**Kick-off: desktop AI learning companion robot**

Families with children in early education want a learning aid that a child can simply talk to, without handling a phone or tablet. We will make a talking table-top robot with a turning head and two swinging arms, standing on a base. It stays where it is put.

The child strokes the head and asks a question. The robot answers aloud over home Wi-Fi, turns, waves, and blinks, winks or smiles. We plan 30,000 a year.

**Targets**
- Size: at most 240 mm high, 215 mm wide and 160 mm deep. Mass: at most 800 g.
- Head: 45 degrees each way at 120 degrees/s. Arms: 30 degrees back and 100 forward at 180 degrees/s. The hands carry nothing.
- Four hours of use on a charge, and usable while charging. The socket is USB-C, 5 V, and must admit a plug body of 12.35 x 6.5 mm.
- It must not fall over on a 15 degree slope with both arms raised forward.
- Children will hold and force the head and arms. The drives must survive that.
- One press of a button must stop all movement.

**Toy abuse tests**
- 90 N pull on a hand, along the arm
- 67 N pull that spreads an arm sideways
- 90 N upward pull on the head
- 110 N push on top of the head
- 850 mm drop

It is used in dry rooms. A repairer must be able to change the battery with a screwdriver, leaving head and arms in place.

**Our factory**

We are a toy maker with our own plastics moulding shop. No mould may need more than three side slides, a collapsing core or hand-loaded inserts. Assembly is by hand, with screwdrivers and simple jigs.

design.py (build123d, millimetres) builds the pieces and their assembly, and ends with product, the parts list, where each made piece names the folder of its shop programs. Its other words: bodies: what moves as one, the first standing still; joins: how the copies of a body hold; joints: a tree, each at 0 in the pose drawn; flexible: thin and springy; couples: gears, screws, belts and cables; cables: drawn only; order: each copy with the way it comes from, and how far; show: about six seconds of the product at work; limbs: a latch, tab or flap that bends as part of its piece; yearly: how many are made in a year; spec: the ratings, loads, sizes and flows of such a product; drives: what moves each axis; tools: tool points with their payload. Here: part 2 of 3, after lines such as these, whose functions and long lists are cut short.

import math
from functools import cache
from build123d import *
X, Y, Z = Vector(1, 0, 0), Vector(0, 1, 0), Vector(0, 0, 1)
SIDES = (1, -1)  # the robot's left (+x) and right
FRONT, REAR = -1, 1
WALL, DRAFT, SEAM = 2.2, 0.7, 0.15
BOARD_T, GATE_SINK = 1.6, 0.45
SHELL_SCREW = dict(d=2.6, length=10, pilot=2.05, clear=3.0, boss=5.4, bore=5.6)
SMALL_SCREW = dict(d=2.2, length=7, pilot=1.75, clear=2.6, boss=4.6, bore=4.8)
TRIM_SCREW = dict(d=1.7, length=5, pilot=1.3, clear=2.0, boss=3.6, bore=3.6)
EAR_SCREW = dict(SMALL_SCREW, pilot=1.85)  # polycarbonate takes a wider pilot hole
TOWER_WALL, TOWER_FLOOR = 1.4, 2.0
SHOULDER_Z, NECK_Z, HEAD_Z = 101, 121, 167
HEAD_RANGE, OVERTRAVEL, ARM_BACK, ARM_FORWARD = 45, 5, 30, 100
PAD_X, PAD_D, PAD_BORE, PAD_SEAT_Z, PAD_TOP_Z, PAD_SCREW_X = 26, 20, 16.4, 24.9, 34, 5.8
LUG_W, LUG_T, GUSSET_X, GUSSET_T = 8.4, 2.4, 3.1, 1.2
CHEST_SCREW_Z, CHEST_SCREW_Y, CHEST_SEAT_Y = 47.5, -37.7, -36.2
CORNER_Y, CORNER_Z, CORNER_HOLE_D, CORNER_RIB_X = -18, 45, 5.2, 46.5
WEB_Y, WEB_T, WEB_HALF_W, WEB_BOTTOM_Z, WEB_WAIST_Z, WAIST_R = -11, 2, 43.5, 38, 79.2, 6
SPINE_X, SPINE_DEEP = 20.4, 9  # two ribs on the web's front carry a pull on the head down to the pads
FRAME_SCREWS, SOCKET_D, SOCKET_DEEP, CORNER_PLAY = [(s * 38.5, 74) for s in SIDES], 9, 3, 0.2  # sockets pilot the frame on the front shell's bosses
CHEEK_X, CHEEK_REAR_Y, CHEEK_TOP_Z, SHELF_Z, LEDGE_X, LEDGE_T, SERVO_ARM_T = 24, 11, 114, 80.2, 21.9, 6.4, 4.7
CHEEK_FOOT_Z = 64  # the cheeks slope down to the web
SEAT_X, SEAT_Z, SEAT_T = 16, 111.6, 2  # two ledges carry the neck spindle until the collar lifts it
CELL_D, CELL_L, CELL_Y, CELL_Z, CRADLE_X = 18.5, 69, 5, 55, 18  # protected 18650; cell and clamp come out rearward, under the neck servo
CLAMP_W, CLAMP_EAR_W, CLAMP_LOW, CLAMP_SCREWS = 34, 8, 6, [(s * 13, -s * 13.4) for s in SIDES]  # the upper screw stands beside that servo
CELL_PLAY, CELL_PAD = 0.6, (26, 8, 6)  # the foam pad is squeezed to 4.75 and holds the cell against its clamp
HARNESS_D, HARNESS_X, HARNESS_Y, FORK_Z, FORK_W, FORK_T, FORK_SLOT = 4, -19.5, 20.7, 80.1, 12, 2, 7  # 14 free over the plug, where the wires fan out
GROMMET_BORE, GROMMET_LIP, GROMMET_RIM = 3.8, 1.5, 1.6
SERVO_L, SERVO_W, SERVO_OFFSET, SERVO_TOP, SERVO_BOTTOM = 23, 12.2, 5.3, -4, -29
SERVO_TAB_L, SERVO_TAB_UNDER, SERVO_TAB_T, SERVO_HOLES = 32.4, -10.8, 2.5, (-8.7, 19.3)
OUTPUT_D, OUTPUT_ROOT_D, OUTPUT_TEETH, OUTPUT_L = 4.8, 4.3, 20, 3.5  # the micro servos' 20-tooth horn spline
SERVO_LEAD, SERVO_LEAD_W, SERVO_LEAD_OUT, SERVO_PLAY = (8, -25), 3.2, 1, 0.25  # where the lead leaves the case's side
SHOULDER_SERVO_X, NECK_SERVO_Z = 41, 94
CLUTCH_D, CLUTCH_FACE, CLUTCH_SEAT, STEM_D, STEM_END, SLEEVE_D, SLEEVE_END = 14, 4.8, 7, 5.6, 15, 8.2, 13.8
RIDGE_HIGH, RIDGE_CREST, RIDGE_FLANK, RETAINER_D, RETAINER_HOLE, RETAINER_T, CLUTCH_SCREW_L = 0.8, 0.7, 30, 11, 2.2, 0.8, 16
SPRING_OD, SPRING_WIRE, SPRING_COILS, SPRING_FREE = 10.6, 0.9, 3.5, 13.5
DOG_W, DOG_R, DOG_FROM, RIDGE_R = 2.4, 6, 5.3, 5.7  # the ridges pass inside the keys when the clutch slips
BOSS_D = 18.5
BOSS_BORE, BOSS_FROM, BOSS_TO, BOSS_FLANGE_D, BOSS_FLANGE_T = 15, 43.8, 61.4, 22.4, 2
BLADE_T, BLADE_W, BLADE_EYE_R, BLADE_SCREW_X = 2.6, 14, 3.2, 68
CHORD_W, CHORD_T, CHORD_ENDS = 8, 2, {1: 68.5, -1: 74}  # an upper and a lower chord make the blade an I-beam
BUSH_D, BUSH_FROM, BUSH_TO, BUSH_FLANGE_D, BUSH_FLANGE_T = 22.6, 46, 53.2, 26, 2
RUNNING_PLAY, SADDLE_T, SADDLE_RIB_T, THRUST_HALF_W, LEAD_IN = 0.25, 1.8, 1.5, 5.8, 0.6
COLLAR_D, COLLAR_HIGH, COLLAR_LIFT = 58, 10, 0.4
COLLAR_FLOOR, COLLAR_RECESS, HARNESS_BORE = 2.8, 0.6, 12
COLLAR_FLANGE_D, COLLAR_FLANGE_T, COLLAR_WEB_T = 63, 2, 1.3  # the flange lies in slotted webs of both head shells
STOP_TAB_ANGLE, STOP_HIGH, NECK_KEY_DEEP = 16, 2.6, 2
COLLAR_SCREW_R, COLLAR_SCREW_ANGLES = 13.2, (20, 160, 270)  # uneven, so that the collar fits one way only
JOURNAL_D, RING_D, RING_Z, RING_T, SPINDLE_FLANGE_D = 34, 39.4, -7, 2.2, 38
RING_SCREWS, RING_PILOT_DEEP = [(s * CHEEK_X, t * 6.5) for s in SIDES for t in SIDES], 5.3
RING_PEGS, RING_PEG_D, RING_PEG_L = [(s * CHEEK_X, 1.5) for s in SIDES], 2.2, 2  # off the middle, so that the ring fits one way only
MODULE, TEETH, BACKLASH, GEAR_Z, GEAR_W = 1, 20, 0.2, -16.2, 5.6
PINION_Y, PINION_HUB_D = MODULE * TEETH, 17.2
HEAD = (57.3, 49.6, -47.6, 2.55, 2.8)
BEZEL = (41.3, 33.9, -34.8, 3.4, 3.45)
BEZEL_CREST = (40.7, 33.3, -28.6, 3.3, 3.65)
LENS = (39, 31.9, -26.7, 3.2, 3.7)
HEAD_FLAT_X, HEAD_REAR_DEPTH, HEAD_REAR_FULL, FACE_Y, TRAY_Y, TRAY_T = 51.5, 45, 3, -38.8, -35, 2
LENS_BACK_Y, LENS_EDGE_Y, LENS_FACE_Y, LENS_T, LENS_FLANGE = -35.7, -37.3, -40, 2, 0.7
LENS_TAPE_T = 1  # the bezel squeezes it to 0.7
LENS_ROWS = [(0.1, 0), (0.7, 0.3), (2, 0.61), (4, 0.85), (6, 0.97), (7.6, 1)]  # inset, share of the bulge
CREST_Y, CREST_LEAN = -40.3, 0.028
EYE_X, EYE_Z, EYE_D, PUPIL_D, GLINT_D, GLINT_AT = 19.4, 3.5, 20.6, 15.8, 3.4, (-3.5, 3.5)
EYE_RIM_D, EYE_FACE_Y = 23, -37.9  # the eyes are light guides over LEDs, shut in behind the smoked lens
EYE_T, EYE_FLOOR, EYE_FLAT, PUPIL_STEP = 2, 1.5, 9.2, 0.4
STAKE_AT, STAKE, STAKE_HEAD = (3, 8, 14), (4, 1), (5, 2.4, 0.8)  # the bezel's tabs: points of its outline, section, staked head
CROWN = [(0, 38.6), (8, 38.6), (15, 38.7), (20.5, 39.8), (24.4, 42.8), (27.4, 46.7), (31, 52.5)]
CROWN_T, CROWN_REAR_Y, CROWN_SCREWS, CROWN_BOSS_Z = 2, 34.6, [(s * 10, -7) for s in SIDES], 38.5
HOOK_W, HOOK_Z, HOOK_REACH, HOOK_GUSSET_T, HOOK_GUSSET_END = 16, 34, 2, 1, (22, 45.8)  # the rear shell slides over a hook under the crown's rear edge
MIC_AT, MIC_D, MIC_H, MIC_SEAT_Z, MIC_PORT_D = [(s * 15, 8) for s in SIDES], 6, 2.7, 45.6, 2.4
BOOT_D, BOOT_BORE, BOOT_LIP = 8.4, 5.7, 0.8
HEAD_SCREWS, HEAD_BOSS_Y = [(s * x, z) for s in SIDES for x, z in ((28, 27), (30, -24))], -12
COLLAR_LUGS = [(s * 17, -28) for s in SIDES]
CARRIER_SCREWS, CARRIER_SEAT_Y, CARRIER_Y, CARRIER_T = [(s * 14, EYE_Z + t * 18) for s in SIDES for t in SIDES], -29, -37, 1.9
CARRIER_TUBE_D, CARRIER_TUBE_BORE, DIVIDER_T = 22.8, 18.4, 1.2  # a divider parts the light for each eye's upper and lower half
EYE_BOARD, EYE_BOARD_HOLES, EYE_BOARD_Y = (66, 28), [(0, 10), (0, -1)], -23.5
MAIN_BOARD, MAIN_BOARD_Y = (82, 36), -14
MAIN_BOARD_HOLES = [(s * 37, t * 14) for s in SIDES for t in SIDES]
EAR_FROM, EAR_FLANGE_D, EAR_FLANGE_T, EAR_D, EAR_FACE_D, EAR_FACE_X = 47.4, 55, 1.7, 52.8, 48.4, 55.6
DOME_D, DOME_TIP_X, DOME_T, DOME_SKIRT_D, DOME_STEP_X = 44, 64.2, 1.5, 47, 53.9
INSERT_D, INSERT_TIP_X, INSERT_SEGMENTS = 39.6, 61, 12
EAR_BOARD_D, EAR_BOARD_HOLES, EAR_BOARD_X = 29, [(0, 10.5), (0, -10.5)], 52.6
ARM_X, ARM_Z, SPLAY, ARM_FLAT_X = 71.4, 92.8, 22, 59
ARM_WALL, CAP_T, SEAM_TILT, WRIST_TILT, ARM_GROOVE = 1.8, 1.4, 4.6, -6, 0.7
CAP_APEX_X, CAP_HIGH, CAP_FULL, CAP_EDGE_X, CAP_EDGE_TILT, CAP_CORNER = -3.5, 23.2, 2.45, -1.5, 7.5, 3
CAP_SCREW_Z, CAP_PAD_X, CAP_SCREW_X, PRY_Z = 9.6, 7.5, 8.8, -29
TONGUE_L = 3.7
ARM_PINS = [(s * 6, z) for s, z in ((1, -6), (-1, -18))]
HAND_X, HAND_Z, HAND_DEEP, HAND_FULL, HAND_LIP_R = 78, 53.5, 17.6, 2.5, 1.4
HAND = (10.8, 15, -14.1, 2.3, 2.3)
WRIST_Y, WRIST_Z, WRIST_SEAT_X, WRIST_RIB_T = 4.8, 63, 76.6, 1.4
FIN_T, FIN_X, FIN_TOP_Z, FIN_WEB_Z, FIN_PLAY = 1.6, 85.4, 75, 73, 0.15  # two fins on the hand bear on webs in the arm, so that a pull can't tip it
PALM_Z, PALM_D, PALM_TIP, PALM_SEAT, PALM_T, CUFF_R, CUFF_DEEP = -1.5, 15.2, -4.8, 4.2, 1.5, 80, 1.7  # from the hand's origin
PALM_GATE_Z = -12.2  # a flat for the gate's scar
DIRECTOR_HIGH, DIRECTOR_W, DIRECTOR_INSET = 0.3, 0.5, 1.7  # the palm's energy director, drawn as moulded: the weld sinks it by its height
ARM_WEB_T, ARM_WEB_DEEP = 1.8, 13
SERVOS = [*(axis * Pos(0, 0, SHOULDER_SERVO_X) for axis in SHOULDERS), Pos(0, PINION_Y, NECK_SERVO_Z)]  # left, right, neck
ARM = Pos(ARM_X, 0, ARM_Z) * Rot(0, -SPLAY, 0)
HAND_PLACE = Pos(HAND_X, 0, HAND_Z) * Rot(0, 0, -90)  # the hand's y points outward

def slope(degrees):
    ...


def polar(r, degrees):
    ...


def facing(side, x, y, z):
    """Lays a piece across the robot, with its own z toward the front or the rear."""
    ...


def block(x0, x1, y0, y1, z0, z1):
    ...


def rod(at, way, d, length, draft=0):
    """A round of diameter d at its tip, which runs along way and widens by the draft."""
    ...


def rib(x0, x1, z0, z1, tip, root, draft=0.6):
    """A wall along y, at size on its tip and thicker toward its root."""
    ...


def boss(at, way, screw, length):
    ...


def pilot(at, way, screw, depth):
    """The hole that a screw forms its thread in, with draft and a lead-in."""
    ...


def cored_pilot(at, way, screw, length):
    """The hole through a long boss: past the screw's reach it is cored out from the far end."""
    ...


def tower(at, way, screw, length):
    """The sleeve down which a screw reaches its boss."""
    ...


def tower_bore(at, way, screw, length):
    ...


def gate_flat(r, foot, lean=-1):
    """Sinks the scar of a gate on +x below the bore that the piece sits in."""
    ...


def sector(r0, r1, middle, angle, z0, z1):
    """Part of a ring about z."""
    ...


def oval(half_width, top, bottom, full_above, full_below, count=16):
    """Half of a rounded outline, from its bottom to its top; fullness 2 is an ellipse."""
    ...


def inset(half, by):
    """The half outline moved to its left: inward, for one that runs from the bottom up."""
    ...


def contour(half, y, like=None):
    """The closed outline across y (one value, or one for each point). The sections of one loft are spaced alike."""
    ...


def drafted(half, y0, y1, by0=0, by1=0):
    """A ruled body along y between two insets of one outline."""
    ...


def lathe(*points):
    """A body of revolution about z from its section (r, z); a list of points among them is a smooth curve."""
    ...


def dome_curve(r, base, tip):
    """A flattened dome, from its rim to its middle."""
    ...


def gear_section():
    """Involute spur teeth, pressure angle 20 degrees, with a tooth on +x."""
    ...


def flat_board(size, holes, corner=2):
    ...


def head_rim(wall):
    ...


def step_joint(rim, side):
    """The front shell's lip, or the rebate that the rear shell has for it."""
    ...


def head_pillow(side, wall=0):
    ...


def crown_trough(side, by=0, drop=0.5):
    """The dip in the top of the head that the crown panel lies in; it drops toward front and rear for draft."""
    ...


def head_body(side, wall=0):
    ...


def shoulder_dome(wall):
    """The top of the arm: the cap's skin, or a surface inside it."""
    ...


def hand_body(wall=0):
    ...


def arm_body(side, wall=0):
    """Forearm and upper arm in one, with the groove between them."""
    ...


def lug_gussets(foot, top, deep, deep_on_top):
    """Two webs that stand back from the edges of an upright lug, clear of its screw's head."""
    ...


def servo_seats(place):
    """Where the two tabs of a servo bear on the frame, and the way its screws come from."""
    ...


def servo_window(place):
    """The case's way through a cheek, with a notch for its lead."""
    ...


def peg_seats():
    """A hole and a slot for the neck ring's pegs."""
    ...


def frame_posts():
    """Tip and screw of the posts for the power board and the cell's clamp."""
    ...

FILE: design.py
def make_torso_frame():
    """A ribbed web across the torso; cheeks, shelf, cradles and posts stand back from it."""
    root, end, on_web = WEB_Y + 1, CELL_L / 2 + CELL_PLAY, Plane((0, WEB_Y + WEB_T, 0), x_dir=X, z_dir=-Y)
    shoulder_seats, neck_seats = [*servo_seats(SERVOS[0]), *servo_seats(SERVOS[1])], servo_seats(SERVOS[2])
    slope_under = Plane((0, root, CHEEK_FOOT_Z), x_dir=X, z_dir=(0, CHEEK_FOOT_Z - SHELF_Z + 1, CHEEK_REAR_Y - root))
    with BuildPart() as frame:
        with BuildSketch(on_web) as web:
            with Locations((0, (WEB_BOTTOM_Z + WEB_WAIST_Z) / 2)):
                RectangleRounded(2 * WEB_HALF_W, WEB_WAIST_Z - WEB_BOTTOM_Z, 3)
            with Locations((0, WEB_WAIST_Z - 5)):
                Rectangle(2 * (CHEEK_X + 2.3), CHEEK_TOP_Z - WEB_WAIST_Z + 5, align=(Align.CENTER, Align.MIN))
            fillet(web.vertices().group_by(Axis.Y)[-2].sort_by(Axis.X)[1:3], WAIST_R)
            with Locations((0, CHEEK_TOP_Z)):
                RectangleRounded(SPINDLE_FLANGE_D + 1, 22, 3, mode=Mode.SUBTRACT)  # clears the neck gear
            with Locations((-11.5, SHOULDER_Z - SERVO_LEAD[0])):
                SlotOverall(15, 7, mode=Mode.SUBTRACT)  # the right servo's lead turns round here
            with Locations(*FRAME_SCREWS, *((s * PAD_X, CHEST_SCREW_Z) for s in SIDES)):
                Circle(SHELL_SCREW["clear"] / 2, mode=Mode.SUBTRACT)
        extrude(amount=WEB_T)
        with BuildSketch(on_web.offset(WEB_T)):
            with Locations(*FRAME_SCREWS):
                Circle(SOCKET_D / 2)
        extrude(amount=SOCKET_DEEP, taper=1)
        with BuildSketch(on_web.offset(WEB_T)):
            with Locations(FRAME_SCREWS[0]):
                Circle(SHELL_SCREW["boss"] / 2 + 0.1)
            with Locations(FRAME_SCREWS[1]):
                SlotCenterToCenter(0.5, SHELL_SCREW["boss"] + 0.2)
        extrude(amount=SOCKET_DEEP, taper=-8, mode=Mode.SUBTRACT)
        for s in SIDES:
            add([rib(s * CHEEK_X, s * (CHEEK_X + 2), CHEEK_FOOT_Z, CHEEK_TOP_Z, CHEEK_REAR_Y, root).split(slope_under),
                 rib(s * LEDGE_X, s * (CHEEK_X + 2), CHEEK_TOP_Z - LEDGE_T, CHEEK_TOP_Z, CHEEK_REAR_Y, root),
                 rib(s * SEAT_X, s * (LEDGE_X + 0.5), SEAT_Z - SEAT_T, SEAT_Z, CHEEK_REAR_Y - 2, root),
                 rib(s * (CRADLE_X - 0.8), s * (CRADLE_X + 0.8), CELL_Z - 11.3, CELL_Z + 11.3, CELL_Y - 2, root).cut(rod((-40, CELL_Y, CELL_Z), X, CELL_D + CELL_PLAY, 80)),
                 rib(s * end, s * (end + 1.6), CELL_Z - 6, CELL_Z + 0.5, CELL_Y - 1, root), rib(s * (end + 1), s * (end + 7), CELL_Z - 5, CELL_Z - 3.6, CELL_Y - 4, root),
                 rib(s * SPINE_X, s * (SPINE_X + 1.5), WEB_BOTTOM_Z + 2, CHEEK_TOP_Z - 2, WEB_Y - SPINE_DEEP, root),
                 rib(s * (CORNER_RIB_X - 7), s * (CORNER_RIB_X - 4.2), CORNER_Z - 3.4, CORNER_Z + 8.4, CORNER_Y - 3.6, root),
                 rib(s * (SPINE_X + 1), s * (CORNER_RIB_X - 6), CORNER_Z + 6.6, CORNER_Z + 8.1, WEB_Y - SPINE_DEEP + 0.5, root),
                 boss((s * (CORNER_RIB_X - CORNER_PLAY), CORNER_Y, CORNER_Z), -X * s, SMALL_SCREW, 6)])
        add(block(-40, 40, -20, 20, CHEEK_TOP_Z, CHEEK_TOP_Z + 1), mode=Mode.SUBTRACT)  # the neck ring's seat
        add(rib(-CHEEK_X - 1, CHEEK_X + 1, SHELF_Z, SHELF_Z + 1.8, CHEEK_REAR_Y, root))
        add([rib(at.X - 2.1, at.X + 2.1, at.Z - SERVO_ARM_T, at.Z - 0.06, PINION_Y + 3, root) for at, _ in neck_seats])  # arms for the neck servo
        fork = rib(HARNESS_X - FORK_W / 2, HARNESS_X + FORK_W / 2, FORK_Z, FORK_Z + FORK_T, HARNESS_Y + 5, root, 0.55)  # takes the neck harness's grommet
        add(fork.cut(rod((HARNESS_X, HARNESS_Y, FORK_Z - 1), Z, FORK_SLOT, 4), rib(HARNESS_X - FORK_SLOT / 2 + 0.2, HARNESS_X + FORK_SLOT / 2 - 0.2, FORK_Z - 1, FORK_Z + 3, HARNESS_Y, HARNESS_Y + 6)))
        add([*(boss(at, -way, SMALL_SCREW, 5) for at, way in shoulder_seats), *(boss(at, -Y, screw, at[1] - root) for at, screw in frame_posts())])
        add([*(servo_window(place) for place in SERVOS[:2]), *peg_seats(), *(pilot(at, -way, SMALL_SCREW, 5) for at, way in [*shoulder_seats, *neck_seats]),
             *(pilot((x, y, CHEEK_TOP_Z), -Z, SMALL_SCREW, RING_PILOT_DEEP) for x, y in RING_SCREWS), *(cored_pilot(at, -Y, screw, at[1] - WEB_Y) for at, screw in frame_posts()),
             *(pilot((s * (CORNER_RIB_X - CORNER_PLAY), CORNER_Y, CORNER_Z), -X * s, SMALL_SCREW, 5.7) for s in SIDES)], mode=Mode.SUBTRACT)
    return frame.part


def make_cell():
    with BuildPart() as cell:
        Cylinder(CELL_D / 2, CELL_L)
        fillet(cell.edges().filter_by(GeomType.CIRCLE), 0.8)
    return cell.part


def make_cell_pad():
    with BuildPart() as pad:
        with BuildSketch():
            RectangleRounded(*CELL_PAD[:2], 1.5)
        extrude(amount=CELL_PAD[2])
    return pad.part


def grommet(hole, panel):
    """Origin on the panel's underside. The slit by which it goes round the harness isn't drawn."""
    bore, neck, lip = GROMMET_BORE / 2, hole / 2, hole / 2 + GROMMET_RIM
    return lathe((bore, -GROMMET_LIP), (lip - 1, -GROMMET_LIP), (lip, -0.5), (lip, 0), (neck, 0), (neck, panel), (lip, panel), (lip, panel + 0.5),
                 (lip - 1, panel + GROMMET_LIP), (bore, panel + GROMMET_LIP))


def make_frame_grommet():
    return grommet(FORK_SLOT, FORK_T)


def make_neck_grommet():
    return grommet(HARNESS_BORE, COLLAR_FLOOR - COLLAR_RECESS)


def make_cell_clamp():
    """Origin on the cell's axis (x), z toward the rear, y down."""
    with BuildPart() as clamp:
        with BuildSketch(Plane.YZ):
            Circle(CELL_D / 2 + 1.8)
            split(bisect_by=Plane.XZ, keep=Keep.BOTTOM)
        extrude(amount=CLAMP_W / 2, both=True)
        add(block(CLAMP_SCREWS[1][0] + CLAMP_EAR_W / 2 + 1, CLAMP_W, -CLAMP_LOW, -CELL_D, 0, CELL_D), mode=Mode.SUBTRACT)  # passes under the neck servo
        add([block(x - CLAMP_EAR_W / 2, x + CLAMP_EAR_W / 2, 0, -z - math.copysign(3.5, z), 0, 2) for x, z in CLAMP_SCREWS])
        add(rod((-CLAMP_W, 0, 0), X, CELL_D, 2 * CLAMP_W), mode=Mode.SUBTRACT)
        add([rod((x, -z, 0), Z, SHELL_SCREW["clear"], 2).fuse(rod((x, -z, 2), Z, 5.2, 8, DRAFT)) for x, z in CLAMP_SCREWS], mode=Mode.SUBTRACT)
    return clamp.part


# ======== Drives ========

def make_servo_case():
    with BuildPart() as case:
        with BuildSketch(Plane.XY.offset(SERVO_BOTTOM)):
            with Locations((SERVO_OFFSET, 0)):
                RectangleRounded(SERVO_L, SERVO_W, 0.8)
        extrude(amount=SERVO_TOP - SERVO_BOTTOM)
        with BuildSketch(Plane.XY.offset(SERVO_TAB_UNDER)):
            with Locations((SERVO_OFFSET, 0)):
                RectangleRounded(SERVO_TAB_L + 0.6, SERVO_W, 1)
            with Locations(*((x, 0) for x in SERVO_HOLES)):
                Circle(1.2, mode=Mode.SUBTRACT)
        extrude(amount=SERVO_TAB_T)
        with BuildSketch(Plane.XY.offset(SERVO_TOP)):
            Circle(5.9)
            with Locations((6, 0)):
                Circle(2.8)
            Circle(OUTPUT_D / 2 + 0.05, mode=Mode.SUBTRACT)
        extrude(amount=-SERVO_TOP)
        with BuildSketch(Plane((SERVO_LEAD[0], SERVO_W / 2, SERVO_LEAD[1]), x_dir=X, z_dir=Y)):
            RectangleRounded(SERVO_LEAD_W, 2, 0.6)  # the lead's sleeve
        extrude(amount=SERVO_LEAD_OUT)
    return case.part


def horn_spline(play):
    with BuildSketch() as section:
        Polygon(*(polar(((OUTPUT_ROOT_D if k % 2 else OUTPUT_D) + play) / 2, 180 * k / OUTPUT_TEETH) for k in range(2 * OUTPUT_TEETH)), align=None)
    return section.sketch


def make_servo_output():
    with BuildPart() as output:
        add(rod((0, 0, SERVO_TOP + 0.05), Z, OUTPUT_D, -SERVO_TOP - 0.05))
        extrude(horn_spline(-0.02), amount=OUTPUT_L)
        add(rod((0, 0, OUTPUT_L), -Z, 2, 6.5), mode=Mode.SUBTRACT)
    return output.part


def clutch_ridge(length, high):
    """A ridge with sloping flanks across the clutch's face."""
    with BuildPart() as ridge:
        with BuildSketch(Plane.YZ):
            with Locations((0, CLUTCH_FACE - 0.2)):
                Trapezoid(RIDGE_CREST + 2 * (RIDGE_HIGH + 0.2) / slope(RIDGE_FLANK), high + 0.2, RIDGE_FLANK, align=(Align.CENTER, Align.MIN))
        extrude(amount=length / 2, both=True)
    return ridge.part


def make_clutch_driver():
    """Its two flats are as far apart as the servo is wide: a fork gauge over both clocks it while a tester holds the servo at the joint's zero."""
    disc, stem = CLUTCH_FACE - 2, STEM_D / 2
    with BuildPart() as driver:
        add(lathe((1.15, 0.5), (4.1, 0.5), (4.2, disc), (CLUTCH_D / 2, disc), (CLUTCH_D / 2, CLUTCH_FACE), (stem, CLUTCH_FACE),
                  (stem - 0.1, STEM_END - 0.4), (stem - 0.5, STEM_END), (1.15, STEM_END)))
        add((clutch_ridge(CLUTCH_D, RIDGE_HIGH) & rod((0, 0, 0), Z, 2 * RIDGE_R, STEM_END)).cut(rod((0, 0, 0), Z, 7.6, STEM_END)))
        add([block(-CLUTCH_D, CLUTCH_D, s * SERVO_W / 2, s * CLUTCH_D, 0, STEM_END) for s in SIDES], mode=Mode.SUBTRACT)
        extrude(horn_spline(0.04), amount=OUTPUT_L, mode=Mode.SUBTRACT)
    return driver.part


def cam_sleeve():
    """Rides on the driver's stem, and tapers with it."""
    bore, face = STEM_D / 2 + 0.1, CLUTCH_FACE + 0.1
    return lathe((bore + 0.3, face), (SLEEVE_D / 2 + 0.1, face), (SLEEVE_D / 2 + 0.1, CLUTCH_SEAT), (SLEEVE_D / 2, SLEEVE_END), (bore - 0.09, SLEEVE_END), (bore, face + 0.3))


def cam_rim(outer_r, top):
    """The floor round the sleeve, and the wall of the spring's pocket."""
    face, pocket = CLUTCH_FACE + 0.1, RETAINER_D / 2 + 0.2
    return lathe((SLEEVE_D / 2, face), (outer_r - 0.1, face), (outer_r, top), (pocket + 0.1, top), (pocket, CLUTCH_SEAT), (SLEEVE_D / 2, CLUTCH_SEAT))


def make_clutch_cam():
    with BuildPart() as cam:
        add([cam_rim(BOSS_BORE / 2 - 0.15, CLUTCH_SEAT + 2), cam_sleeve()])
        add(clutch_ridge(BOSS_D, RIDGE_HIGH + 0.1), mode=Mode.SUBTRACT)
        add([block(-DOG_W / 2 - 0.1, DOG_W / 2 + 0.1, s * (DOG_R - 0.4), s * BOSS_BORE, 0, STEM_END) for s in SIDES], mode=Mode.SUBTRACT)
        add(gate_flat(BOSS_BORE / 2 - 0.25, CLUTCH_FACE, 1), mode=Mode.SUBTRACT)
    return cam.part


def make_neck_pinion():
    """The sleeve reaches up inside the teeth, so that their force doesn't cock it. Two timing dots line up with the spindle's key notch."""
    gear = NECK_Z + GEAR_Z - NECK_SERVO_Z
    with BuildPart() as pinion:
        add(cam_rim(PINION_HUB_D / 2, gear))
        with BuildSketch(Plane.XY.offset(gear)):
            add(gear_section(), rotation=180 / TEETH)
        extrude(amount=GEAR_W)
        add(rod((0, 0, gear), Z, RETAINER_D + 0.6, GEAR_W, 3), mode=Mode.SUBTRACT)
        add(cam_sleeve())
        add(clutch_ridge(PINION_HUB_D + 2, RIDGE_HIGH + 0.1), mode=Mode.SUBTRACT)
        with BuildSketch(Plane.XY.offset(gear + GEAR_W)):
            with GridLocations(0, PINION_HUB_D - 2.4, 1, 2):
                Circle(0.6)
        extrude(amount=-0.4, mode=Mode.SUBTRACT)
    return pinion.part


def make_clutch_spring():
    with BuildPart() as spring:
        with BuildSketch():
            Circle(SPRING_OD / 2)
            Circle(SPRING_OD / 2 - SPRING_WIRE, mode=Mode.SUBTRACT)
        extrude(amount=STEM_END - CLUTCH_SEAT)
    return spring.part


def make_spring_retainer():
    with BuildPart() as retainer:
        with BuildSketch():
            Circle(RETAINER_D / 2)
            Circle(RETAINER_HOLE / 2, mode=Mode.SUBTRACT)
        extrude(amount=RETAINER_T)
    return retainer.part


def make_shoulder_boss():
    """z along the shoulder axis, x down the arm. The clutch cam lies in its bore and drives two keys; an I-beam reaches into the arm."""
    r, bore, flange, keys_from = BOSS_D / 2, BOSS_BORE / 2, BOSS_FROM + BOSS_FLANGE_T, SHOULDER_SERVO_X + DOG_FROM
    chord = BLADE_W / 2 - CHORD_T / 2
    with BuildPart() as blade:
        with BuildSketch(Plane.XZ):
            with Locations((0, BLADE_SCREW_X)):
                Circle(BLADE_EYE_R)
            Polygon((-chord, BOSS_TO), (chord, BOSS_TO), (chord, CHORD_ENDS[-1] - 1), (0, BLADE_SCREW_X + 2), (-chord, CHORD_ENDS[1] - 1), align=None)
            with Locations((0, BLADE_SCREW_X)):
                Circle(SHELL_SCREW["clear"] / 2, mode=Mode.SUBTRACT)
        extrude(amount=BLADE_T, both=True)
        add(rib(-BLADE_W, BLADE_W, 0.06 - BLADE_T / 2, BLADE_T / 2 - 0.06, 0, 14, 0.55).moved(Pos(0, 0, CHORD_ENDS[-1]) * Rot(-90, 0, 0)), mode=Mode.INTERSECT)
        for up, end in CHORD_ENDS.items():
            with BuildSketch(Plane.XY.offset(BOSS_TO)):
                with Locations((-up * chord, 0)):
                    Rectangle(CHORD_T, CHORD_W)
            extrude(amount=end - BOSS_TO, taper=0.55)
            chamfer([edge for edge in blade.edges() if abs(edge.center().Z - end) < 0.01 and abs(edge.center().X + up * chord) < CHORD_T / 2 and edge.geom_type == GeomType.LINE], 0.4)
    with BuildPart() as hub:
        add(lathe((bore + 0.4, BOSS_FROM), (BOSS_FLANGE_D / 2 - LEAD_IN, BOSS_FROM), (BOSS_FLANGE_D / 2, BOSS_FROM + LEAD_IN), (BOSS_FLANGE_D / 2, flange), (r, flange),
                  (r - 0.14, BOSS_TO - 0.5), (r - 0.6, BOSS_TO), (0, BOSS_TO), (0, BOSS_TO - 2), (bore - 0.14, BOSS_TO - 2), (bore, BOSS_FROM + 0.4)))
        add([rib(-DOG_W / 2 + 0.05, DOG_W / 2 - 0.05, s * DOG_R, s * (bore + 0.5), 0, BOSS_TO - 1 - keys_from).moved(Pos(0, 0, keys_from) * Rot(90, 0, 0)) for s in SIDES])
        add(blade.part)
    return hub.part


def make_shoulder_bush():
    """Round, so that it needs no clocking. Its flange takes a pull on the arm; under a sideways pull the shells' hole is the boss's outer bearing."""
    bore, r, rim, flange = (BOSS_D + RUNNING_PLAY) / 2, BUSH_D / 2, BUSH_FLANGE_D / 2, BUSH_FROM + BUSH_FLANGE_T
    with BuildPart() as bush:
        add(lathe((bore + 0.3, BUSH_FROM), (rim, BUSH_FROM), (rim, flange - LEAD_IN), (rim - LEAD_IN, flange), (r, flange), (r - 0.05, BUSH_TO),
                  (bore - 0.07, BUSH_TO), (bore, BUSH_FROM + 0.3)))
    return bush.part


def make_neck_ring():
    bore = JOURNAL_D / 2 + 0.06
    with BuildPart() as ring:
        with BuildSketch(Plane.XY.offset(RING_Z)):
            Circle(RING_D / 2 + 1.5)
            RectangleRounded(2 * RING_SCREWS[0][0] + 7, 2 * RING_SCREWS[0][1] + 7, 3)
            with Locations(*RING_SCREWS):
                Circle(SMALL_SCREW["clear"] / 2, mode=Mode.SUBTRACT)
        extrude(amount=RING_T)
        with BuildSketch(Plane.XY.offset(RING_Z + RING_T)):
            with GridLocations(0, RING_SCREWS[0][1] - 0.8, 1, 2):
                Rectangle(2 * RING_SCREWS[0][0] + 6, 2.4)  # ribs between the screws
        extrude(amount=1.8)
        with Locations(*((x, y, RING_Z) for x, y in RING_PEGS)):
            add(lathe((0, 0), (0, -RING_PEG_L), (RING_PEG_D / 2 - 0.4, -RING_PEG_L), (RING_PEG_D / 2, 0.5 - RING_PEG_L), (RING_PEG_D / 2, 0)))
        add(rod((0, 0, 0), -Z, RING_D - 0.12, -RING_Z - RING_T, DRAFT))
        add(lathe((0, RING_Z), (bore + 0.45, RING_Z), (bore + 0.07, RING_Z + 0.4), (bore, 0), (0, 0)), mode=Mode.SUBTRACT)
        add(sector(1, RING_D, 90, 2 * (HEAD_RANGE + OVERTRAVEL) + STOP_TAB_ANGLE, -STOP_HIGH - 0.2, 1), mode=Mode.SUBTRACT)
    return ring.part


def collar_screws():
    return [polar(COLLAR_SCREW_R, angle) for angle in COLLAR_SCREW_ANGLES]


def make_neck_spindle():
    """Gear, thrust flange and journal in one; the harness passes down its bore."""
    r, top, under = JOURNAL_D / 2, RING_Z - 0.3, RING_Z - 2
    with BuildPart() as spindle:
        add(lathe((0, under), (SPINDLE_FLANGE_D / 2, under), (SPINDLE_FLANGE_D / 2, top), (r, top), (r - 0.08, COLLAR_RECESS - 0.4), (r - 0.5, COLLAR_RECESS),
                  (r - 1.9, COLLAR_RECESS), (r - 2.1, top), (0, top)))
        with BuildSketch(Plane.XY.offset(GEAR_Z)):
            add(gear_section())
        extrude(amount=under - GEAR_Z)
        add([boss((x, y, COLLAR_RECESS), -Z, SMALL_SCREW, COLLAR_RECESS - top) for x, y in collar_screws()])
        add([*(pilot((x, y, COLLAR_RECESS), -Z, SMALL_SCREW, 7) for x, y in collar_screws()), rod((0, 0, GEAR_Z), Z, HARNESS_BORE, -GEAR_Z, DRAFT)], mode=Mode.SUBTRACT)
        add(sector(r - 3, r + 1, 90, STOP_TAB_ANGLE + 1, -NECK_KEY_DEEP - 0.2, 1), mode=Mode.SUBTRACT)  # notch for the collar's key
    return spindle.part


def make_neck_collar():
    r, eye = COLLAR_D / 2, HEAD_Z - NECK_Z + COLLAR_LUGS[0][1]
    rim, under = COLLAR_FLANGE_D / 2, COLLAR_HIGH - COLLAR_FLANGE_T
    with BuildPart() as collar:
        add(lathe((HARNESS_BORE / 2, COLLAR_RECESS), (JOURNAL_D / 2, COLLAR_RECESS), (JOURNAL_D / 2 + 0.05, 0), (RING_D / 2 + 0.1, 0), (RING_D / 2 + 0.3, COLLAR_LIFT),
                  (r - 0.15, COLLAR_LIFT), (r, under), (rim - 0.7, under), (rim, under + 0.4), (rim, COLLAR_HIGH - 0.4), (rim - 0.7, COLLAR_HIGH),
                  (r - 1.9, COLLAR_HIGH), (r - 2.1, COLLAR_FLOOR), (HARNESS_BORE / 2, COLLAR_FLOOR)))
        add(sector(JOURNAL_D / 2 + 0.4, RING_D / 2, 90, STOP_TAB_ANGLE, -STOP_HIGH, 0))
        add(sector(JOURNAL_D / 2 - 2.2, JOURNAL_D / 2 + 0.6, 90, STOP_TAB_ANGLE, -NECK_KEY_DEEP, COLLAR_RECESS))  # keys it to the spindle
        for x, _ in COLLAR_LUGS:
            upright = Pos(x, HEAD_BOSS_Y + LUG_T / 2, eye + 3.5) * Rot(-90, 0, 0)
            add(rib(-LUG_W / 2, LUG_W / 2, -LUG_T / 2 + 0.1, LUG_T / 2 - 0.1, 0, eye + 2.5, 0.55).moved(upright))
            add([gusset.moved(Pos(x, HEAD_BOSS_Y + 0.3, 0)) for gusset in lug_gussets(1, eye + 3, 13, 5)])
            add(rod((x, HEAD_BOSS_Y - 1, eye), Y, SHELL_SCREW["clear"], LUG_T + 2), mode=Mode.SUBTRACT)
        add([rod((x, y, 0), Z, SMALL_SCREW["clear"], COLLAR_FLOOR) for x, y in collar_screws()], mode=Mode.SUBTRACT)
    return collar.part


# ======== Head ========

def head_openings():
    """Neck and ear holes, and the wire way into the crown."""
    return [rod((0, 0, -55), Z, COLLAR_D + 0.3, 21), rod((0, 0, 34), Z, 7, 6),
            *(rod((s * (EAR_FROM + EAR_FLANGE_T), 0, 0), X * s, EAR_D + 0.3, 4) for s in SIDES)]


def ear_grooves(side):
    """Each ear's flanges lie between the shell's wall and a rib; a notch in the rib keys the insert."""
    return [cut for s in SIDES for cut in (rod((s * (EAR_FROM - 0.1), 0, 0), X * s, EAR_FLANGE_D + 0.3, EAR_FLANGE_T + 0.2), rod((s * 44, 0, 0), X * s, 42, 4),
                                           block(s * 44, s * EAR_FROM, 0, side * 23.6, -1.6, 1.6))]


def ear_ribs(side):
    return [rib(s * (EAR_FROM - 2.1), s * (EAR_FROM - 0.3), -16, 16, side * 10, side * 38) for s in SIDES]


def collar_webs(side):
    """Webs from the shell's floor, slotted for the collar's flange; the front ones also carry the bosses of its lugs."""
    top, tip, root = (COLLAR_LUGS[0][1] + 6.5, HEAD_BOSS_Y - 0.6, TRAY_Y) if side == FRONT else (COLLAR_LUGS[0][1] - 2, COLLAR_D / 2 - 9, HEAD_REAR_DEPTH)
    slot = rod((0, 0, NECK_Z - HEAD_Z + COLLAR_HIGH + 0.1), -Z, COLLAR_FLANGE_D + 0.5, COLLAR_FLANGE_T + 0.2)
    return [rib(x - COLLAR_WEB_T / 2, x + COLLAR_WEB_T / 2, HEAD[2], top, tip, root, 0.55).cut(slot) for x, _ in COLLAR_LUGS]


def stake_places():
    """On the tray's floor under each tab of the bezel: x along its outline, z toward the rear."""
    half = inset(oval(*BEZEL), SEAM + STAKE[1] / 2 + 0.03)
    along = lambda k, s: Vector(s * (half[k + 1][0] - half[k - 1][0]), 0, half[k + 1][1] - half[k - 1][1])
    return [Plane((s * half[k][0], TRAY_Y, half[k][1]), x_dir=along(k, s), z_dir=Y).location for k in STAKE_AT for s in SIDES]


def stake_part(long, wide, z0, z1, draft=0):
    """A block at each tab, which narrows toward the rear by the draft."""
    return [Solid.extrude_taper(Face.make_rect(long, wide, Plane.XY.offset(z0)), Z * (z1 - z0), draft).moved(place) for place in stake_places()]


def head_posts():
    """Tip and screw of the long bosses behind the face."""
    return [*(((x, HEAD_BOSS_Y, z), SHELL_SCREW) for x, z in [*HEAD_SCREWS, *COLLAR_LUGS]), *(((x, MAIN_BOARD_Y, EYE_Z + z), SMALL_SCREW) for x, z in MAIN_BOARD_HOLES),
            *(((x, EYE_BOARD_Y, EYE_Z + z), SMALL_SCREW) for x, z in EYE_BOARD_HOLES)]

def make_head_front():
    wells, well = [(x, CARRIER_SEAT_Y + TOWER_FLOOR, z) for x, z in CARRIER_SCREWS], dict(SMALL_SCREW, bore=SMALL_SCREW["boss"] + 0.3)
    with BuildPart() as room:
        add(head_body(FRONT, WALL))
        add(drafted(oval(*BEZEL), TRAY_Y + TRAY_T, FACE_Y - 1, -2, -2.1), mode=Mode.SUBTRACT)
        add([*(boss(at, -Y, screw, at[1] - TRAY_Y) for at, screw in head_posts()), *(tower(at, -Y, well, at[1] - TRAY_Y) for at in wells),
             *ear_ribs(FRONT)], mode=Mode.SUBTRACT)
        add(collar_webs(FRONT), mode=Mode.SUBTRACT)
    with BuildPart() as shell:
        add(head_body(FRONT))
        add(room.part, mode=Mode.SUBTRACT)
        add([lip & block(-HEAD_FLAT_X + 4.5, HEAD_FLAT_X - 4.5, -2, 3, -60, 60) for lip in step_joint(head_rim, FRONT)])
        add(drafted(oval(*BEZEL), TRAY_Y, FACE_Y - 1, 0, -0.1), mode=Mode.SUBTRACT)
        add(head_openings(), mode=Mode.SUBTRACT)
        add(ear_grooves(FRONT), mode=Mode.SUBTRACT)
        add([*(cored_pilot(at, -Y, screw, at[1] - TRAY_Y + 1) for at, screw in head_posts()), *(tower_bore(at, -Y, well, at[1] - TRAY_Y) for at in wells),
             *(rod((s * EYE_X, TRAY_Y - 1, EYE_Z), Y, CARRIER_TUBE_D + 0.6, 4) for s in SIDES)], mode=Mode.SUBTRACT)
        add(stake_part(STAKE[0] + 0.4, STAKE[1] + 0.2, -0.01, TRAY_T + 0.1), mode=Mode.SUBTRACT)
        with BuildSketch(Plane.XY.offset(CROWN_BOSS_Z + 1)):
            with Locations(*((x, y + 5) for x, y in CROWN_SCREWS)):
                SlotCenterToCenter(10, SMALL_SCREW["clear"], rotation=90)
        extrude(amount=-5, mode=Mode.SUBTRACT)
    return shell.part


def hook_slot():
    """The way of the crown's hook through the floor of the trough; it flares toward the joint."""
    return rib(-HOOK_W / 2 - SEAM, HOOK_W / 2 + SEAM, HOOK_Z - CROWN_T, CROWN[0][1], CROWN_REAR_Y + 0.25, -1, 3)


def make_head_rear():
    with BuildPart() as room:
        add(head_body(REAR, WALL))
        add([*(tower((x, HEAD_BOSS_Y, z), Y, SHELL_SCREW, 58) for x, z in HEAD_SCREWS), *ear_ribs(REAR)], mode=Mode.SUBTRACT)
        add(collar_webs(REAR), mode=Mode.SUBTRACT)
        add(rib(-HOOK_W / 2, HOOK_W / 2, HOOK_Z - 0.5, CROWN[0][1], CROWN_REAR_Y, HEAD_REAR_DEPTH), mode=Mode.SUBTRACT)  # ledge over the crown's hook
    with BuildPart() as shell:
        add(head_body(REAR))
        add(room.part, mode=Mode.SUBTRACT)
        add([rebate & block(-HEAD_FLAT_X + 4.3, HEAD_FLAT_X - 4.3, -2, 3, -60, 60) for rebate in step_joint(head_rim, REAR)], mode=Mode.SUBTRACT)
        add(head_openings(), mode=Mode.SUBTRACT)
        add(ear_grooves(REAR), mode=Mode.SUBTRACT)
        seat = rib(-HOOK_W / 2 - 2 * SEAM, HOOK_W / 2 + 2 * SEAM, HOOK_Z - CROWN_T - 1, HOOK_Z + 0.1, CROWN_REAR_Y + HOOK_REACH + GATE_SINK, CROWN_REAR_Y - 1)
        add([hook_slot(), seat], mode=Mode.SUBTRACT)
        add([tower((x, HEAD_BOSS_Y, z), Y, SHELL_SCREW, 2 - HEAD_BOSS_Y) for x, z in HEAD_SCREWS])
        add([tower_bore((x, HEAD_BOSS_Y, z), Y, SHELL_SCREW, 58) for x, z in HEAD_SCREWS], mode=Mode.SUBTRACT)
    return shell.part


def crown_hook():
    """A foot with a lead-in, on a stem that two gussets tie to the crown."""
    top, foot, front, tip = CROWN[0][1] + 0.3, HOOK_Z - CROWN_T, CROWN_REAR_Y - CROWN_T, CROWN_REAR_Y + HOOK_REACH
    half, upright = HOOK_W / 2, Rot(90, 0, 0)
    with BuildPart() as hook:
        with BuildSketch(Plane.YZ):
            Polygon((front - 1, foot), (tip, foot), (tip, HOOK_Z - 0.4), (tip - 0.6, HOOK_Z), (CROWN_REAR_Y + (top - HOOK_Z) * slope(DRAFT), HOOK_Z),
                    (CROWN_REAR_Y, top), (front - 3, top + 3.5), HOOK_GUSSET_END, align=None)
        extrude(amount=HOOK_W, both=True)
        add(rib(-half, half, -tip - 1, 0, foot, HEAD[1]).moved(upright), mode=Mode.INTERSECT)
        add(rib(HOOK_GUSSET_T - half + 0.2, half - HOOK_GUSSET_T - 0.2, 0.2 - front, 0, HEAD[1], foot - 1).moved(upright), mode=Mode.SUBTRACT)
    return hook.part


def make_crown_panel():
    with BuildPart() as hollow:
        add([head_pillow(side, CROWN_T) for side in SIDES])
        add([*(boss((x, y, CROWN_BOSS_Z), Z, SMALL_SCREW, 12) for x, y in CROWN_SCREWS),
             *(rod((x, y, MIC_SEAT_Z - BOOT_LIP - MIC_H), Z, BOOT_D + 2.3, 8, DRAFT) for x, y in MIC_AT)], mode=Mode.SUBTRACT)
    with BuildPart() as crown:
        add([head_pillow(FRONT) & crown_trough(FRONT, -SEAM), head_pillow(REAR) & crown_trough(REAR, -SEAM, drop=0)])  # the rear shell slides on under it
        add(block(-40, 40, CROWN_REAR_Y, 50, 30, 55), mode=Mode.SUBTRACT)
        add(hollow.part, mode=Mode.SUBTRACT)
        add(crown_hook())
        add([*(pilot((x, y, CROWN_BOSS_Z), Z, SMALL_SCREW, 8) for x, y in CROWN_SCREWS),
             *(rod((x, y, MIC_SEAT_Z), -Z, BOOT_D - 0.4, 5, DRAFT).fuse(rod((x, y, MIC_SEAT_Z - 1), Z, MIC_PORT_D, 6)) for x, y in MIC_AT)], mode=Mode.SUBTRACT)
    return crown.part


def make_touch_foil():
    with BuildPart() as foil:
        add(head_pillow(FRONT, CROWN_T + 0.02) & block(-15, 15, -26, -11, CROWN_BOSS_Z, 55))
        add(head_pillow(FRONT, CROWN_T + 0.17), mode=Mode.SUBTRACT)
    return foil.part


def make_microphone():
    with BuildPart() as capsule:
        Cylinder(MIC_D / 2, MIC_H, align=(Align.CENTER, Align.CENTER, Align.MAX))
    return capsule.part


def make_microphone_boot():
    port, mouth = MIC_PORT_D / 2 + 0.5, -BOOT_LIP - MIC_H
    return lathe((port, 0), (BOOT_D / 2, 0), (BOOT_D / 2, mouth), (BOOT_BORE / 2, mouth), (BOOT_BORE / 2, -BOOT_LIP), (port, -BOOT_LIP))


def crest_outline(by, lift=0):
    half = inset(oval(*BEZEL_CREST), by)
    return contour(half, [CREST_Y - lift + CREST_LEAN * z for _, z in half], oval(*BEZEL))


def make_face_bezel():
    outer, window = oval(*BEZEL), oval(*LENS)
    with BuildPart() as bezel:
        add(Solid.make_loft([contour(inset(outer, SEAM), TRAY_Y, outer), contour(inset(outer, 0.08), FACE_Y, outer), crest_outline(0)], ruled=True))
        add(Solid.make_loft([contour(window, LENS_EDGE_Y + 0.1, outer), contour(window, LENS_EDGE_Y - 0.5, outer), crest_outline(0.45, 0.1)], ruled=True), mode=Mode.SUBTRACT)
        add(drafted(window, TRAY_Y + 1, LENS_EDGE_Y, -LENS_FLANGE - 0.15, -LENS_FLANGE - 0.08), mode=Mode.SUBTRACT)
        chin = drafted(outer, TRAY_Y + 1, FACE_Y + 1, 1.5, 1.6).cut(drafted(window, TRAY_Y + 2, FACE_Y, -2, -2.1))
        add(chin & block(-34.5, 34.5, -50, -30, -40, -10), mode=Mode.SUBTRACT)  # cores out the chin
        add(block(-4, 4, TRAY_Y + 1, LENS_EDGE_Y, LENS[2] - 3, LENS[2] - 0.3), mode=Mode.SUBTRACT)  # clears the lens's gate
        add([*stake_part(*STAKE, -0.2, TRAY_T, DRAFT), *stake_part(*STAKE_HEAD[:2], TRAY_T, TRAY_T + STAKE_HEAD[2])])  # heat-staked behind the tray
    return bezel.part


def make_face_lens():
    """One unbroken smoked cover; the bezel's rebate locates it before its tape meets the tray."""
    window = oval(*LENS)
    with BuildPart() as lens:
        add(drafted(window, LENS_BACK_Y, LENS_EDGE_Y, -LENS_FLANGE, 0.05 - LENS_FLANGE))
        add(Solid.make_loft([contour(inset(window, by), LENS_EDGE_Y + (LENS_FACE_Y - LENS_EDGE_Y) * share, window) for by, share in LENS_ROWS]))
        add(drafted(window, LENS_BACK_Y, LENS_FACE_Y + LENS_T, 2.8, 6.4), mode=Mode.SUBTRACT)
    return lens.part


def lens_gasket_outlines():
    """Outer and inner edge in the flat."""
    halves = [inset(oval(*LENS, count=36), by) for by in (0.1 - LENS_FLANGE, 2.7)]
    return [[*half, *((-x, z) for x, z in half[-2:0:-1])] for half in halves]


def make_lens_gasket():
    outer, inner = lens_gasket_outlines()
    with BuildPart() as gasket:
        with BuildSketch():
            with BuildLine():
                Spline(*outer, periodic=True)
            make_face()
            with BuildLine():
                Spline(*inner, periodic=True)
            make_face(mode=Mode.SUBTRACT)
        extrude(amount=LENS_TAPE_T)
    return gasket.part


def make_eye_light_guide():
    """Origin under the pupil, z forward: a diffusing floor carries the ring and the glint. The floor's flat clocks it."""
    with BuildPart() as guide:
        add(lathe((0, -EYE_FLOOR), (EYE_D / 2 - 0.3, -EYE_FLOOR), (EYE_D / 2, 0.3 - EYE_FLOOR), (EYE_D / 2, 0), (EYE_D / 2 - 0.04, EYE_T),
                  (PUPIL_D / 2 + 0.04, EYE_T), (PUPIL_D / 2, 0), (0, 0)))
        add(block(EYE_FLAT, EYE_D, -EYE_D, EYE_D, -EYE_FLOOR, 0), mode=Mode.SUBTRACT)
        add(rod((*GLINT_AT, EYE_T), -Z, GLINT_D - 0.06, EYE_T, 1))
    return guide.part


def make_pupil():
    r = PUPIL_D / 2 - 0.1
    with BuildPart() as pupil:
        add(lathe((0, 0), (r - PUPIL_STEP, 0), (r - PUPIL_STEP, EYE_T / 2), (r, EYE_T / 2), (r, EYE_T), (0, EYE_T)))
        add(rod((*GLINT_AT, 0), Z, GLINT_D + 0.2, EYE_T), mode=Mode.SUBTRACT)
    return pupil.part


def make_eye_carrier():
    """The black mask behind the lens, with a seat and a light tube for each eye. Drawn in the head's coordinates."""
    window, back, r, seat = oval(*LENS), CARRIER_Y + CARRIER_T, CARRIER_TUBE_D / 2, EYE_D / 2 + 0.1
    eyes = [facing(FRONT, s * EYE_X, EYE_FACE_Y + EYE_T, EYE_Z) for s in SIDES]
    level = lambda y: EYE_FACE_Y + EYE_T - y
    end = level(EYE_BOARD_Y - 0.1)
    with BuildPart() as tube:
        add(lathe((CARRIER_TUBE_BORE / 2 + 0.1, end), (r - 0.12, end), (r, level(back)), (EYE_RIM_D / 2, level(CARRIER_Y)), (seat + 0.55, EYE_T), (seat + 0.05, EYE_T),
                  (seat, -EYE_FLOOR), (CARRIER_TUBE_BORE / 2, -EYE_FLOOR)))
        add(block(EYE_FLAT + 0.1, seat + 0.3, -6, 6, -EYE_FLOOR, -0.1) & rod((0, 0, -EYE_FLOOR), Z, 2 * seat + 0.6, EYE_FLOOR))
        add(rib(-seat + 0.4, seat - 0.4, -DIVIDER_T / 2, DIVIDER_T / 2, 0, -EYE_FLOOR - end - 0.2, 0.55).moved(Pos(0, 0, end + 0.2) * Rot(90, 0, 0)))
    with BuildPart() as carrier:
        add(Solid.make_loft([contour(inset(window, by), y, window) for by, y in ((2.85, back), (3.05, LENS_BACK_Y), (5.1, CARRIER_Y))], ruled=True))
        add([rod((0, 0, -4), Z, 2 * seat + 1, 8).moved(eye) for eye in eyes], mode=Mode.SUBTRACT)
        add([tube.part.moved(eye) for eye in eyes])
        add([boss((x, CARRIER_SEAT_Y, z), -Y, SMALL_SCREW, CARRIER_SEAT_Y - back) for x, z in CARRIER_SCREWS])
        add([pilot((x, CARRIER_SEAT_Y, z), -Y, SMALL_SCREW, CARRIER_SEAT_Y - back + 0.3) for x, z in CARRIER_SCREWS], mode=Mode.SUBTRACT)
    return carrier.part


def make_eye_board():
    return flat_board(EYE_BOARD, EYE_BOARD_HOLES)


def make_main_board():
    return flat_board(MAIN_BOARD, MAIN_BOARD_HOLES)


def make_ear_ring():
    r, flange, bore = EAR_D / 2, EAR_FROM + EAR_FLANGE_T, DOME_SKIRT_D / 2 + 0.15
    with BuildPart() as ring:
        add(lathe((bore + 0.1, EAR_FROM), (EAR_FLANGE_D / 2, EAR_FROM), (EAR_FLANGE_D / 2, flange), (r, flange), (r - 0.05, HEAD_FLAT_X + 0.3),
                  (EAR_FACE_D / 2 + 0.3, EAR_FACE_X - 0.6), (EAR_FACE_D / 2 - 0.6, EAR_FACE_X), (DOME_D / 2 + 0.15, EAR_FACE_X), (DOME_D / 2 + 0.2, DOME_STEP_X),
                  (bore - 0.7, DOME_STEP_X), (bore, DOME_STEP_X - 1.5)))
        add(gate_flat(EAR_FLANGE_D / 2, EAR_FROM), mode=Mode.SUBTRACT)
    return ring.part


def make_ear_dome():
    r, skirt, foot = DOME_D / 2, DOME_SKIRT_D / 2, EAR_FROM + EAR_FLANGE_T
    with BuildPart() as dome:
        add(lathe((skirt - 1.7, foot), (skirt + 0.05, foot), (skirt, DOME_STEP_X - 1.5), (skirt - 0.7, DOME_STEP_X), (r + 0.05, DOME_STEP_X), dome_curve(r, EAR_FACE_X, DOME_TIP_X),
                  dome_curve(r - DOME_T, EAR_FACE_X - 0.4, DOME_TIP_X - DOME_T)[::-1], (r - DOME_T + 0.1, DOME_STEP_X - 1.4)))
        add(gate_flat(DOME_SKIRT_D / 2, EAR_FROM), mode=Mode.SUBTRACT)
    return dome.part


def make_ear_insert():
    r, flange, base = INSERT_D / 2, EAR_FROM + EAR_FLANGE_T, EAR_FACE_X - 1
    outside = dome_curve(r, base, INSERT_TIP_X)
    with BuildPart() as insert:
        add(lathe((r - 1.6, EAR_FROM), (DOME_SKIRT_D / 2 + 0.1, EAR_FROM), (DOME_SKIRT_D / 2 + 0.1, flange), (r + 0.15, flange), outside,
                  dome_curve(r - 1.8, base - 0.6, INSERT_TIP_X - 1.8)[::-1]))
        below = dome_curve(r - 0.6, base - 0.2, INSERT_TIP_X - 0.6)
        groove = Face(Wire.make_polygon([(x, 0, z) for x, z in [(r - 0.5, base - 1.2), *below[:5], (below[4][0], INSERT_TIP_X + 1), (r + 1, INSERT_TIP_X + 1), (r + 1, base - 1.2)]]))
        with PolarLocations(0, INSERT_SEGMENTS, 180 / INSERT_SEGMENTS):
            add(Solid.extrude(groove.moved(Pos(0, -0.5, 0)), Y), mode=Mode.SUBTRACT)
        add(lathe((8.2, INSERT_TIP_X - 0.8), (9.2, INSERT_TIP_X - 0.95), (9.3, INSERT_TIP_X + 1), (8.1, INSERT_TIP_X + 1)), mode=Mode.SUBTRACT)
        add([boss((x, y, EAR_BOARD_X), Z, SMALL_SCREW, 6.4) for x, y in EAR_BOARD_HOLES])
        add([pilot((x, y, EAR_BOARD_X), Z, EAR_SCREW, 5.9) for x, y in EAR_BOARD_HOLES], mode=Mode.SUBTRACT)
        add(block(-1.45, 1.45, 21.2, 23.3, EAR_FROM - 1.6, EAR_FROM))  # key
        add(gate_flat(DOME_SKIRT_D / 2, EAR_FROM), mode=Mode.SUBTRACT)
    return insert.part


def make_ear_board():
    return flat_board(EAR_BOARD_D, EAR_BOARD_HOLES)


# ======== Arms: both are alike, one turned half round ========

def wrist_hole(side, length=8):
    """The wrist screw's way in from the inner side, and through the rib that it bears on."""
    seat = Vector(WRIST_SEAT_X - WRIST_RIB_T, side * WRIST_Y, WRIST_Z)
    return rod(seat, -X, TRIM_SCREW["bore"], length, DRAFT).fuse(rod(seat - X, X, TRIM_SCREW["clear"], WRIST_RIB_T + 1.5))


def cap_pilot():
    return rod((CAP_PAD_X + 1, 0, CAP_SCREW_Z), -X, TRIM_SCREW["pilot"], TONGUE_L + 1.4).moved(ARM)


def arm_openings(side):
    """Boss pocket, slots for the blade and its chords, hand socket, the seat of the cap's pad and the notch for prying the halves apart."""
    tongue_notch = [block(CAP_PAD_X - TONGUE_L - 0.25, CAP_PAD_X + 1, -1, 2.2, CAP_SCREW_Z - 2.2, CAP_SCREW_Z + 2.2).moved(ARM)] * (side == REAR)
    chords = [rib(ARM_FLAT_X, end + 0.4, SHOULDER_Z + up * (BLADE_W / 2 + 0.03), SHOULDER_Z + up * (BLADE_W / 2 - CHORD_T - 0.15), side * (CHORD_W / 2 + 0.1), -side)
              for up, end in CHORD_ENDS.items()]
    return [rod((ARM_FLAT_X - 5, 0, SHOULDER_Z), X, BOSS_D + 0.2, BOSS_TO + 5.1 - ARM_FLAT_X), *chords,
            block(ARM_FLAT_X, BLADE_SCREW_X - 4.3, -BLADE_T / 2 - 0.15, BLADE_T / 2 + 0.15, SHOULDER_Z - BLADE_W / 2 + 1, SHOULDER_Z + BLADE_W / 2 - 1),
            rib(WRIST_SEAT_X + 0.02, HAND_X + 1, WRIST_Z - 2.1, WRIST_Z + 2.1, side * (WRIST_Y + 2.1), -side), hand_body(-0.35).moved(Pos(-0.2, 0, 0) * HAND_PLACE),
            rib(HAND_X - 0.25, HAND_X + 1, HAND_Z + HAND[2] - 1, WRIST_Z - 1, side * 10, -side, 3),
            rod((CAP_PAD_X, 0, CAP_SCREW_Z), X, 6.6, 5).moved(ARM), rod((9, 0, PRY_Z), X, 2.2, 5).moved(ARM), *tongue_notch]


def arm_half(side):
    """Drawn as it hangs on the robot's left side."""
    clamp = (BLADE_SCREW_X, side * BLADE_T / 2, SHOULDER_Z)
    with BuildPart() as room:
        add(arm_body(side, ARM_WALL))
        add([(boss if side == FRONT else tower)(clamp, Y * side, SHELL_SCREW, 12), rib(BOSS_TO + 0.25, BOSS_TO + 1.8, SHOULDER_Z - 12, SHOULDER_Z + 12, 0, side * 14),
             rib(CAP_PAD_X - 1.2, CAP_PAD_X + 5, CAP_SCREW_Z - 4.4, CAP_SCREW_Z + 4.4, 0, side * 12).moved(ARM),  # backs the seat of the cap's pad
             rib(WRIST_SEAT_X - WRIST_RIB_T, WRIST_SEAT_X - 0.08, WRIST_Z - 5, WRIST_Z + 3, 0, side * 14),
             rib(FIN_X + FIN_PLAY + 0.05, FIN_X + 10, FIN_WEB_Z, FIN_WEB_Z + WRIST_RIB_T, 0, side * 14),
             *(rod((x, 0, z), Y * side, 3.4 if side == FRONT else 4.4, 13, DRAFT).moved(ARM) for x, z in ARM_PINS)], mode=Mode.SUBTRACT)
        for up, end in CHORD_ENDS.items():  # a web bears on the tip of each chord
            edge = SHOULDER_Z + up * (BLADE_W / 2 - 0.5)
            add(rib(end - 0.6 - ARM_WEB_T, end - 0.6, edge, edge + up * ARM_WEB_DEEP, 0, side * 14), mode=Mode.SUBTRACT)
        if side == FRONT:
            add(rib(CAP_PAD_X - TONGUE_L - 0.05, CAP_PAD_X + 2, CAP_SCREW_Z - 2, CAP_SCREW_Z + 2, 2, -12).moved(ARM), mode=Mode.SUBTRACT)
        else:
            add(rib(BOSS_TO + 1, BLADE_SCREW_X - 3.2, SHOULDER_Z - 2.6, SHOULDER_Z + 2.6, BLADE_T / 2 + 0.3, 14), mode=Mode.SUBTRACT)  # ties the tower to the rib
    with BuildPart() as half:
        add(arm_body(side) & block(50, 110, 0, side * 20, 40, 130))
        add(room.part, mode=Mode.SUBTRACT)
        add([*arm_openings(side), wrist_hole(side)], mode=Mode.SUBTRACT)
        if side == FRONT:
            add([rod((x, 2.5, z), -Y, 2.1, 3, 1).moved(ARM) for x, z in ARM_PINS])
            add(rib(CAP_PAD_X - TONGUE_L, CAP_PAD_X - 0.05, CAP_SCREW_Z - 1.95, CAP_SCREW_Z + 1.95, 2, -1).moved(ARM))  # tongue for the cap's screw
            add([pilot(clamp, -Y, SHELL_SCREW, 6.2), cap_pilot()], mode=Mode.SUBTRACT)
        else:
            add([*(rod((x, 0, z), Y, 2.25, 8, -0.55).moved(ARM) for x, z in ARM_PINS), tower_bore(clamp, Y, SHELL_SCREW, 12)], mode=Mode.SUBTRACT)
    return half.part


def make_arm_pin_half():
    return arm_half(FRONT)


def make_arm_socket_half():
    return arm_half(REAR)


def cap_outline(by=0):
    """What the cap covers, seen from the front: its lower inner corner is rounded."""
    foot = ARM_GROOVE / 2 + 0.2 + by
    with BuildPart() as covered:
        with BuildSketch(Plane.XZ) as outline:
            Polygon((CAP_EDGE_X + by, foot + CAP_EDGE_X * slope(SEAM_TILT)), (20, foot + 20 * slope(SEAM_TILT)), (20, 30), (CAP_EDGE_X + by - 30 * slope(CAP_EDGE_TILT), 30), align=None)
            fillet(outline.vertices().sort_by(Axis.Y)[0], CAP_CORNER)
        extrude(amount=20, both=True)
    return covered.part


def make_shoulder_cap():
    with BuildPart() as hollow:
        add(shoulder_dome(CAP_T))
        add(rod((CAP_PAD_X, 0, CAP_SCREW_Z), X, 6.2, 4, DRAFT), mode=Mode.SUBTRACT)
    with BuildPart() as cap:
        add(shoulder_dome(0) & cap_outline())
        add(hollow.part, mode=Mode.SUBTRACT)
        add(rod((CAP_SCREW_X, 0, CAP_SCREW_Z), X, TRIM_SCREW["bore"], 4, DRAFT).fuse(rod((CAP_PAD_X - 1, 0, CAP_SCREW_Z), X, TRIM_SCREW["clear"], 3)), mode=Mode.SUBTRACT)
    return cap.part


def hand_cuff(by=0):
    """The hollow sweep of the mitten's open side."""
    return rod((-20, CUFF_DEEP - CUFF_R, -0.5), X, 2 * (CUFF_R + by), 40)


def make_hand():
    seats = [(s * WRIST_Y, WRIST_SEAT_X - HAND_X, WRIST_Z - HAND_Z) for s in SIDES]
    with BuildPart() as room:
        add(hand_body(2))
        add(drafted(oval(*HAND), -1, PALM_SEAT, 1.2, 1.35) & block(-20, 20, -2, 9, -20, 6.6))
        add([boss(at, Y, TRIM_SCREW, 16) for at in seats], mode=Mode.SUBTRACT)
        add([rib(x - 1.1, x + 1.1, z, HAND[1], -1, 16) for x, _, z in seats], mode=Mode.SUBTRACT)  # webs tie the bosses to the wall
    with BuildPart() as hand:
        add(hand_body())
        add(hand_cuff(), mode=Mode.SUBTRACT)
        fillet(hand.faces().filter_by(GeomType.CYLINDER).edges(), HAND_LIP_R)
        add([rib(x - FIN_T / 2, x + FIN_T / 2, z + 2, FIN_TOP_Z - HAND_Z, FIN_X - HAND_X, HAND_LIP_R) for x, _, z in seats])
        add(room.part, mode=Mode.SUBTRACT)
        add([boss(at, Y, TRIM_SCREW, 4) for at in seats])
        add([pilot(at, Y, TRIM_SCREW, 9) for at in seats], mode=Mode.SUBTRACT)
    return hand.part


def make_palm():
    r, back, outline = PALM_D / 2, PALM_SEAT - DIRECTOR_HIGH, oval(*HAND)
    on_seat = Plane((0, 0, PALM_Z), x_dir=X, z_dir=-Y).location
    flank = lambda way, more: drafted(outline, back - more, PALM_SEAT + more, DIRECTOR_INSET + way * DIRECTOR_W / 2, DIRECTOR_INSET + way * 0.05)
    with BuildPart() as palm:
        add(drafted(outline, back, back - PALM_T, 1.42, 1.45))
        add(flank(-1, 0).cut(flank(1, 0.02)))
        add(block(-20, 20, -2, 9, PALM_GATE_Z, 6.5), mode=Mode.INTERSECT)
        add(lathe((0, -back), (r, -back), (r - 0.1, -0.4), dome_curve(r - 0.5, -0.2, -PALM_TIP)).moved(on_seat))
        add(lathe((0, -back), (r - 1.6, -back), dome_curve(r - 2, -0.6, -PALM_TIP - PALM_T)).moved(on_seat), mode=Mode.SUBTRACT)
    return palm.part
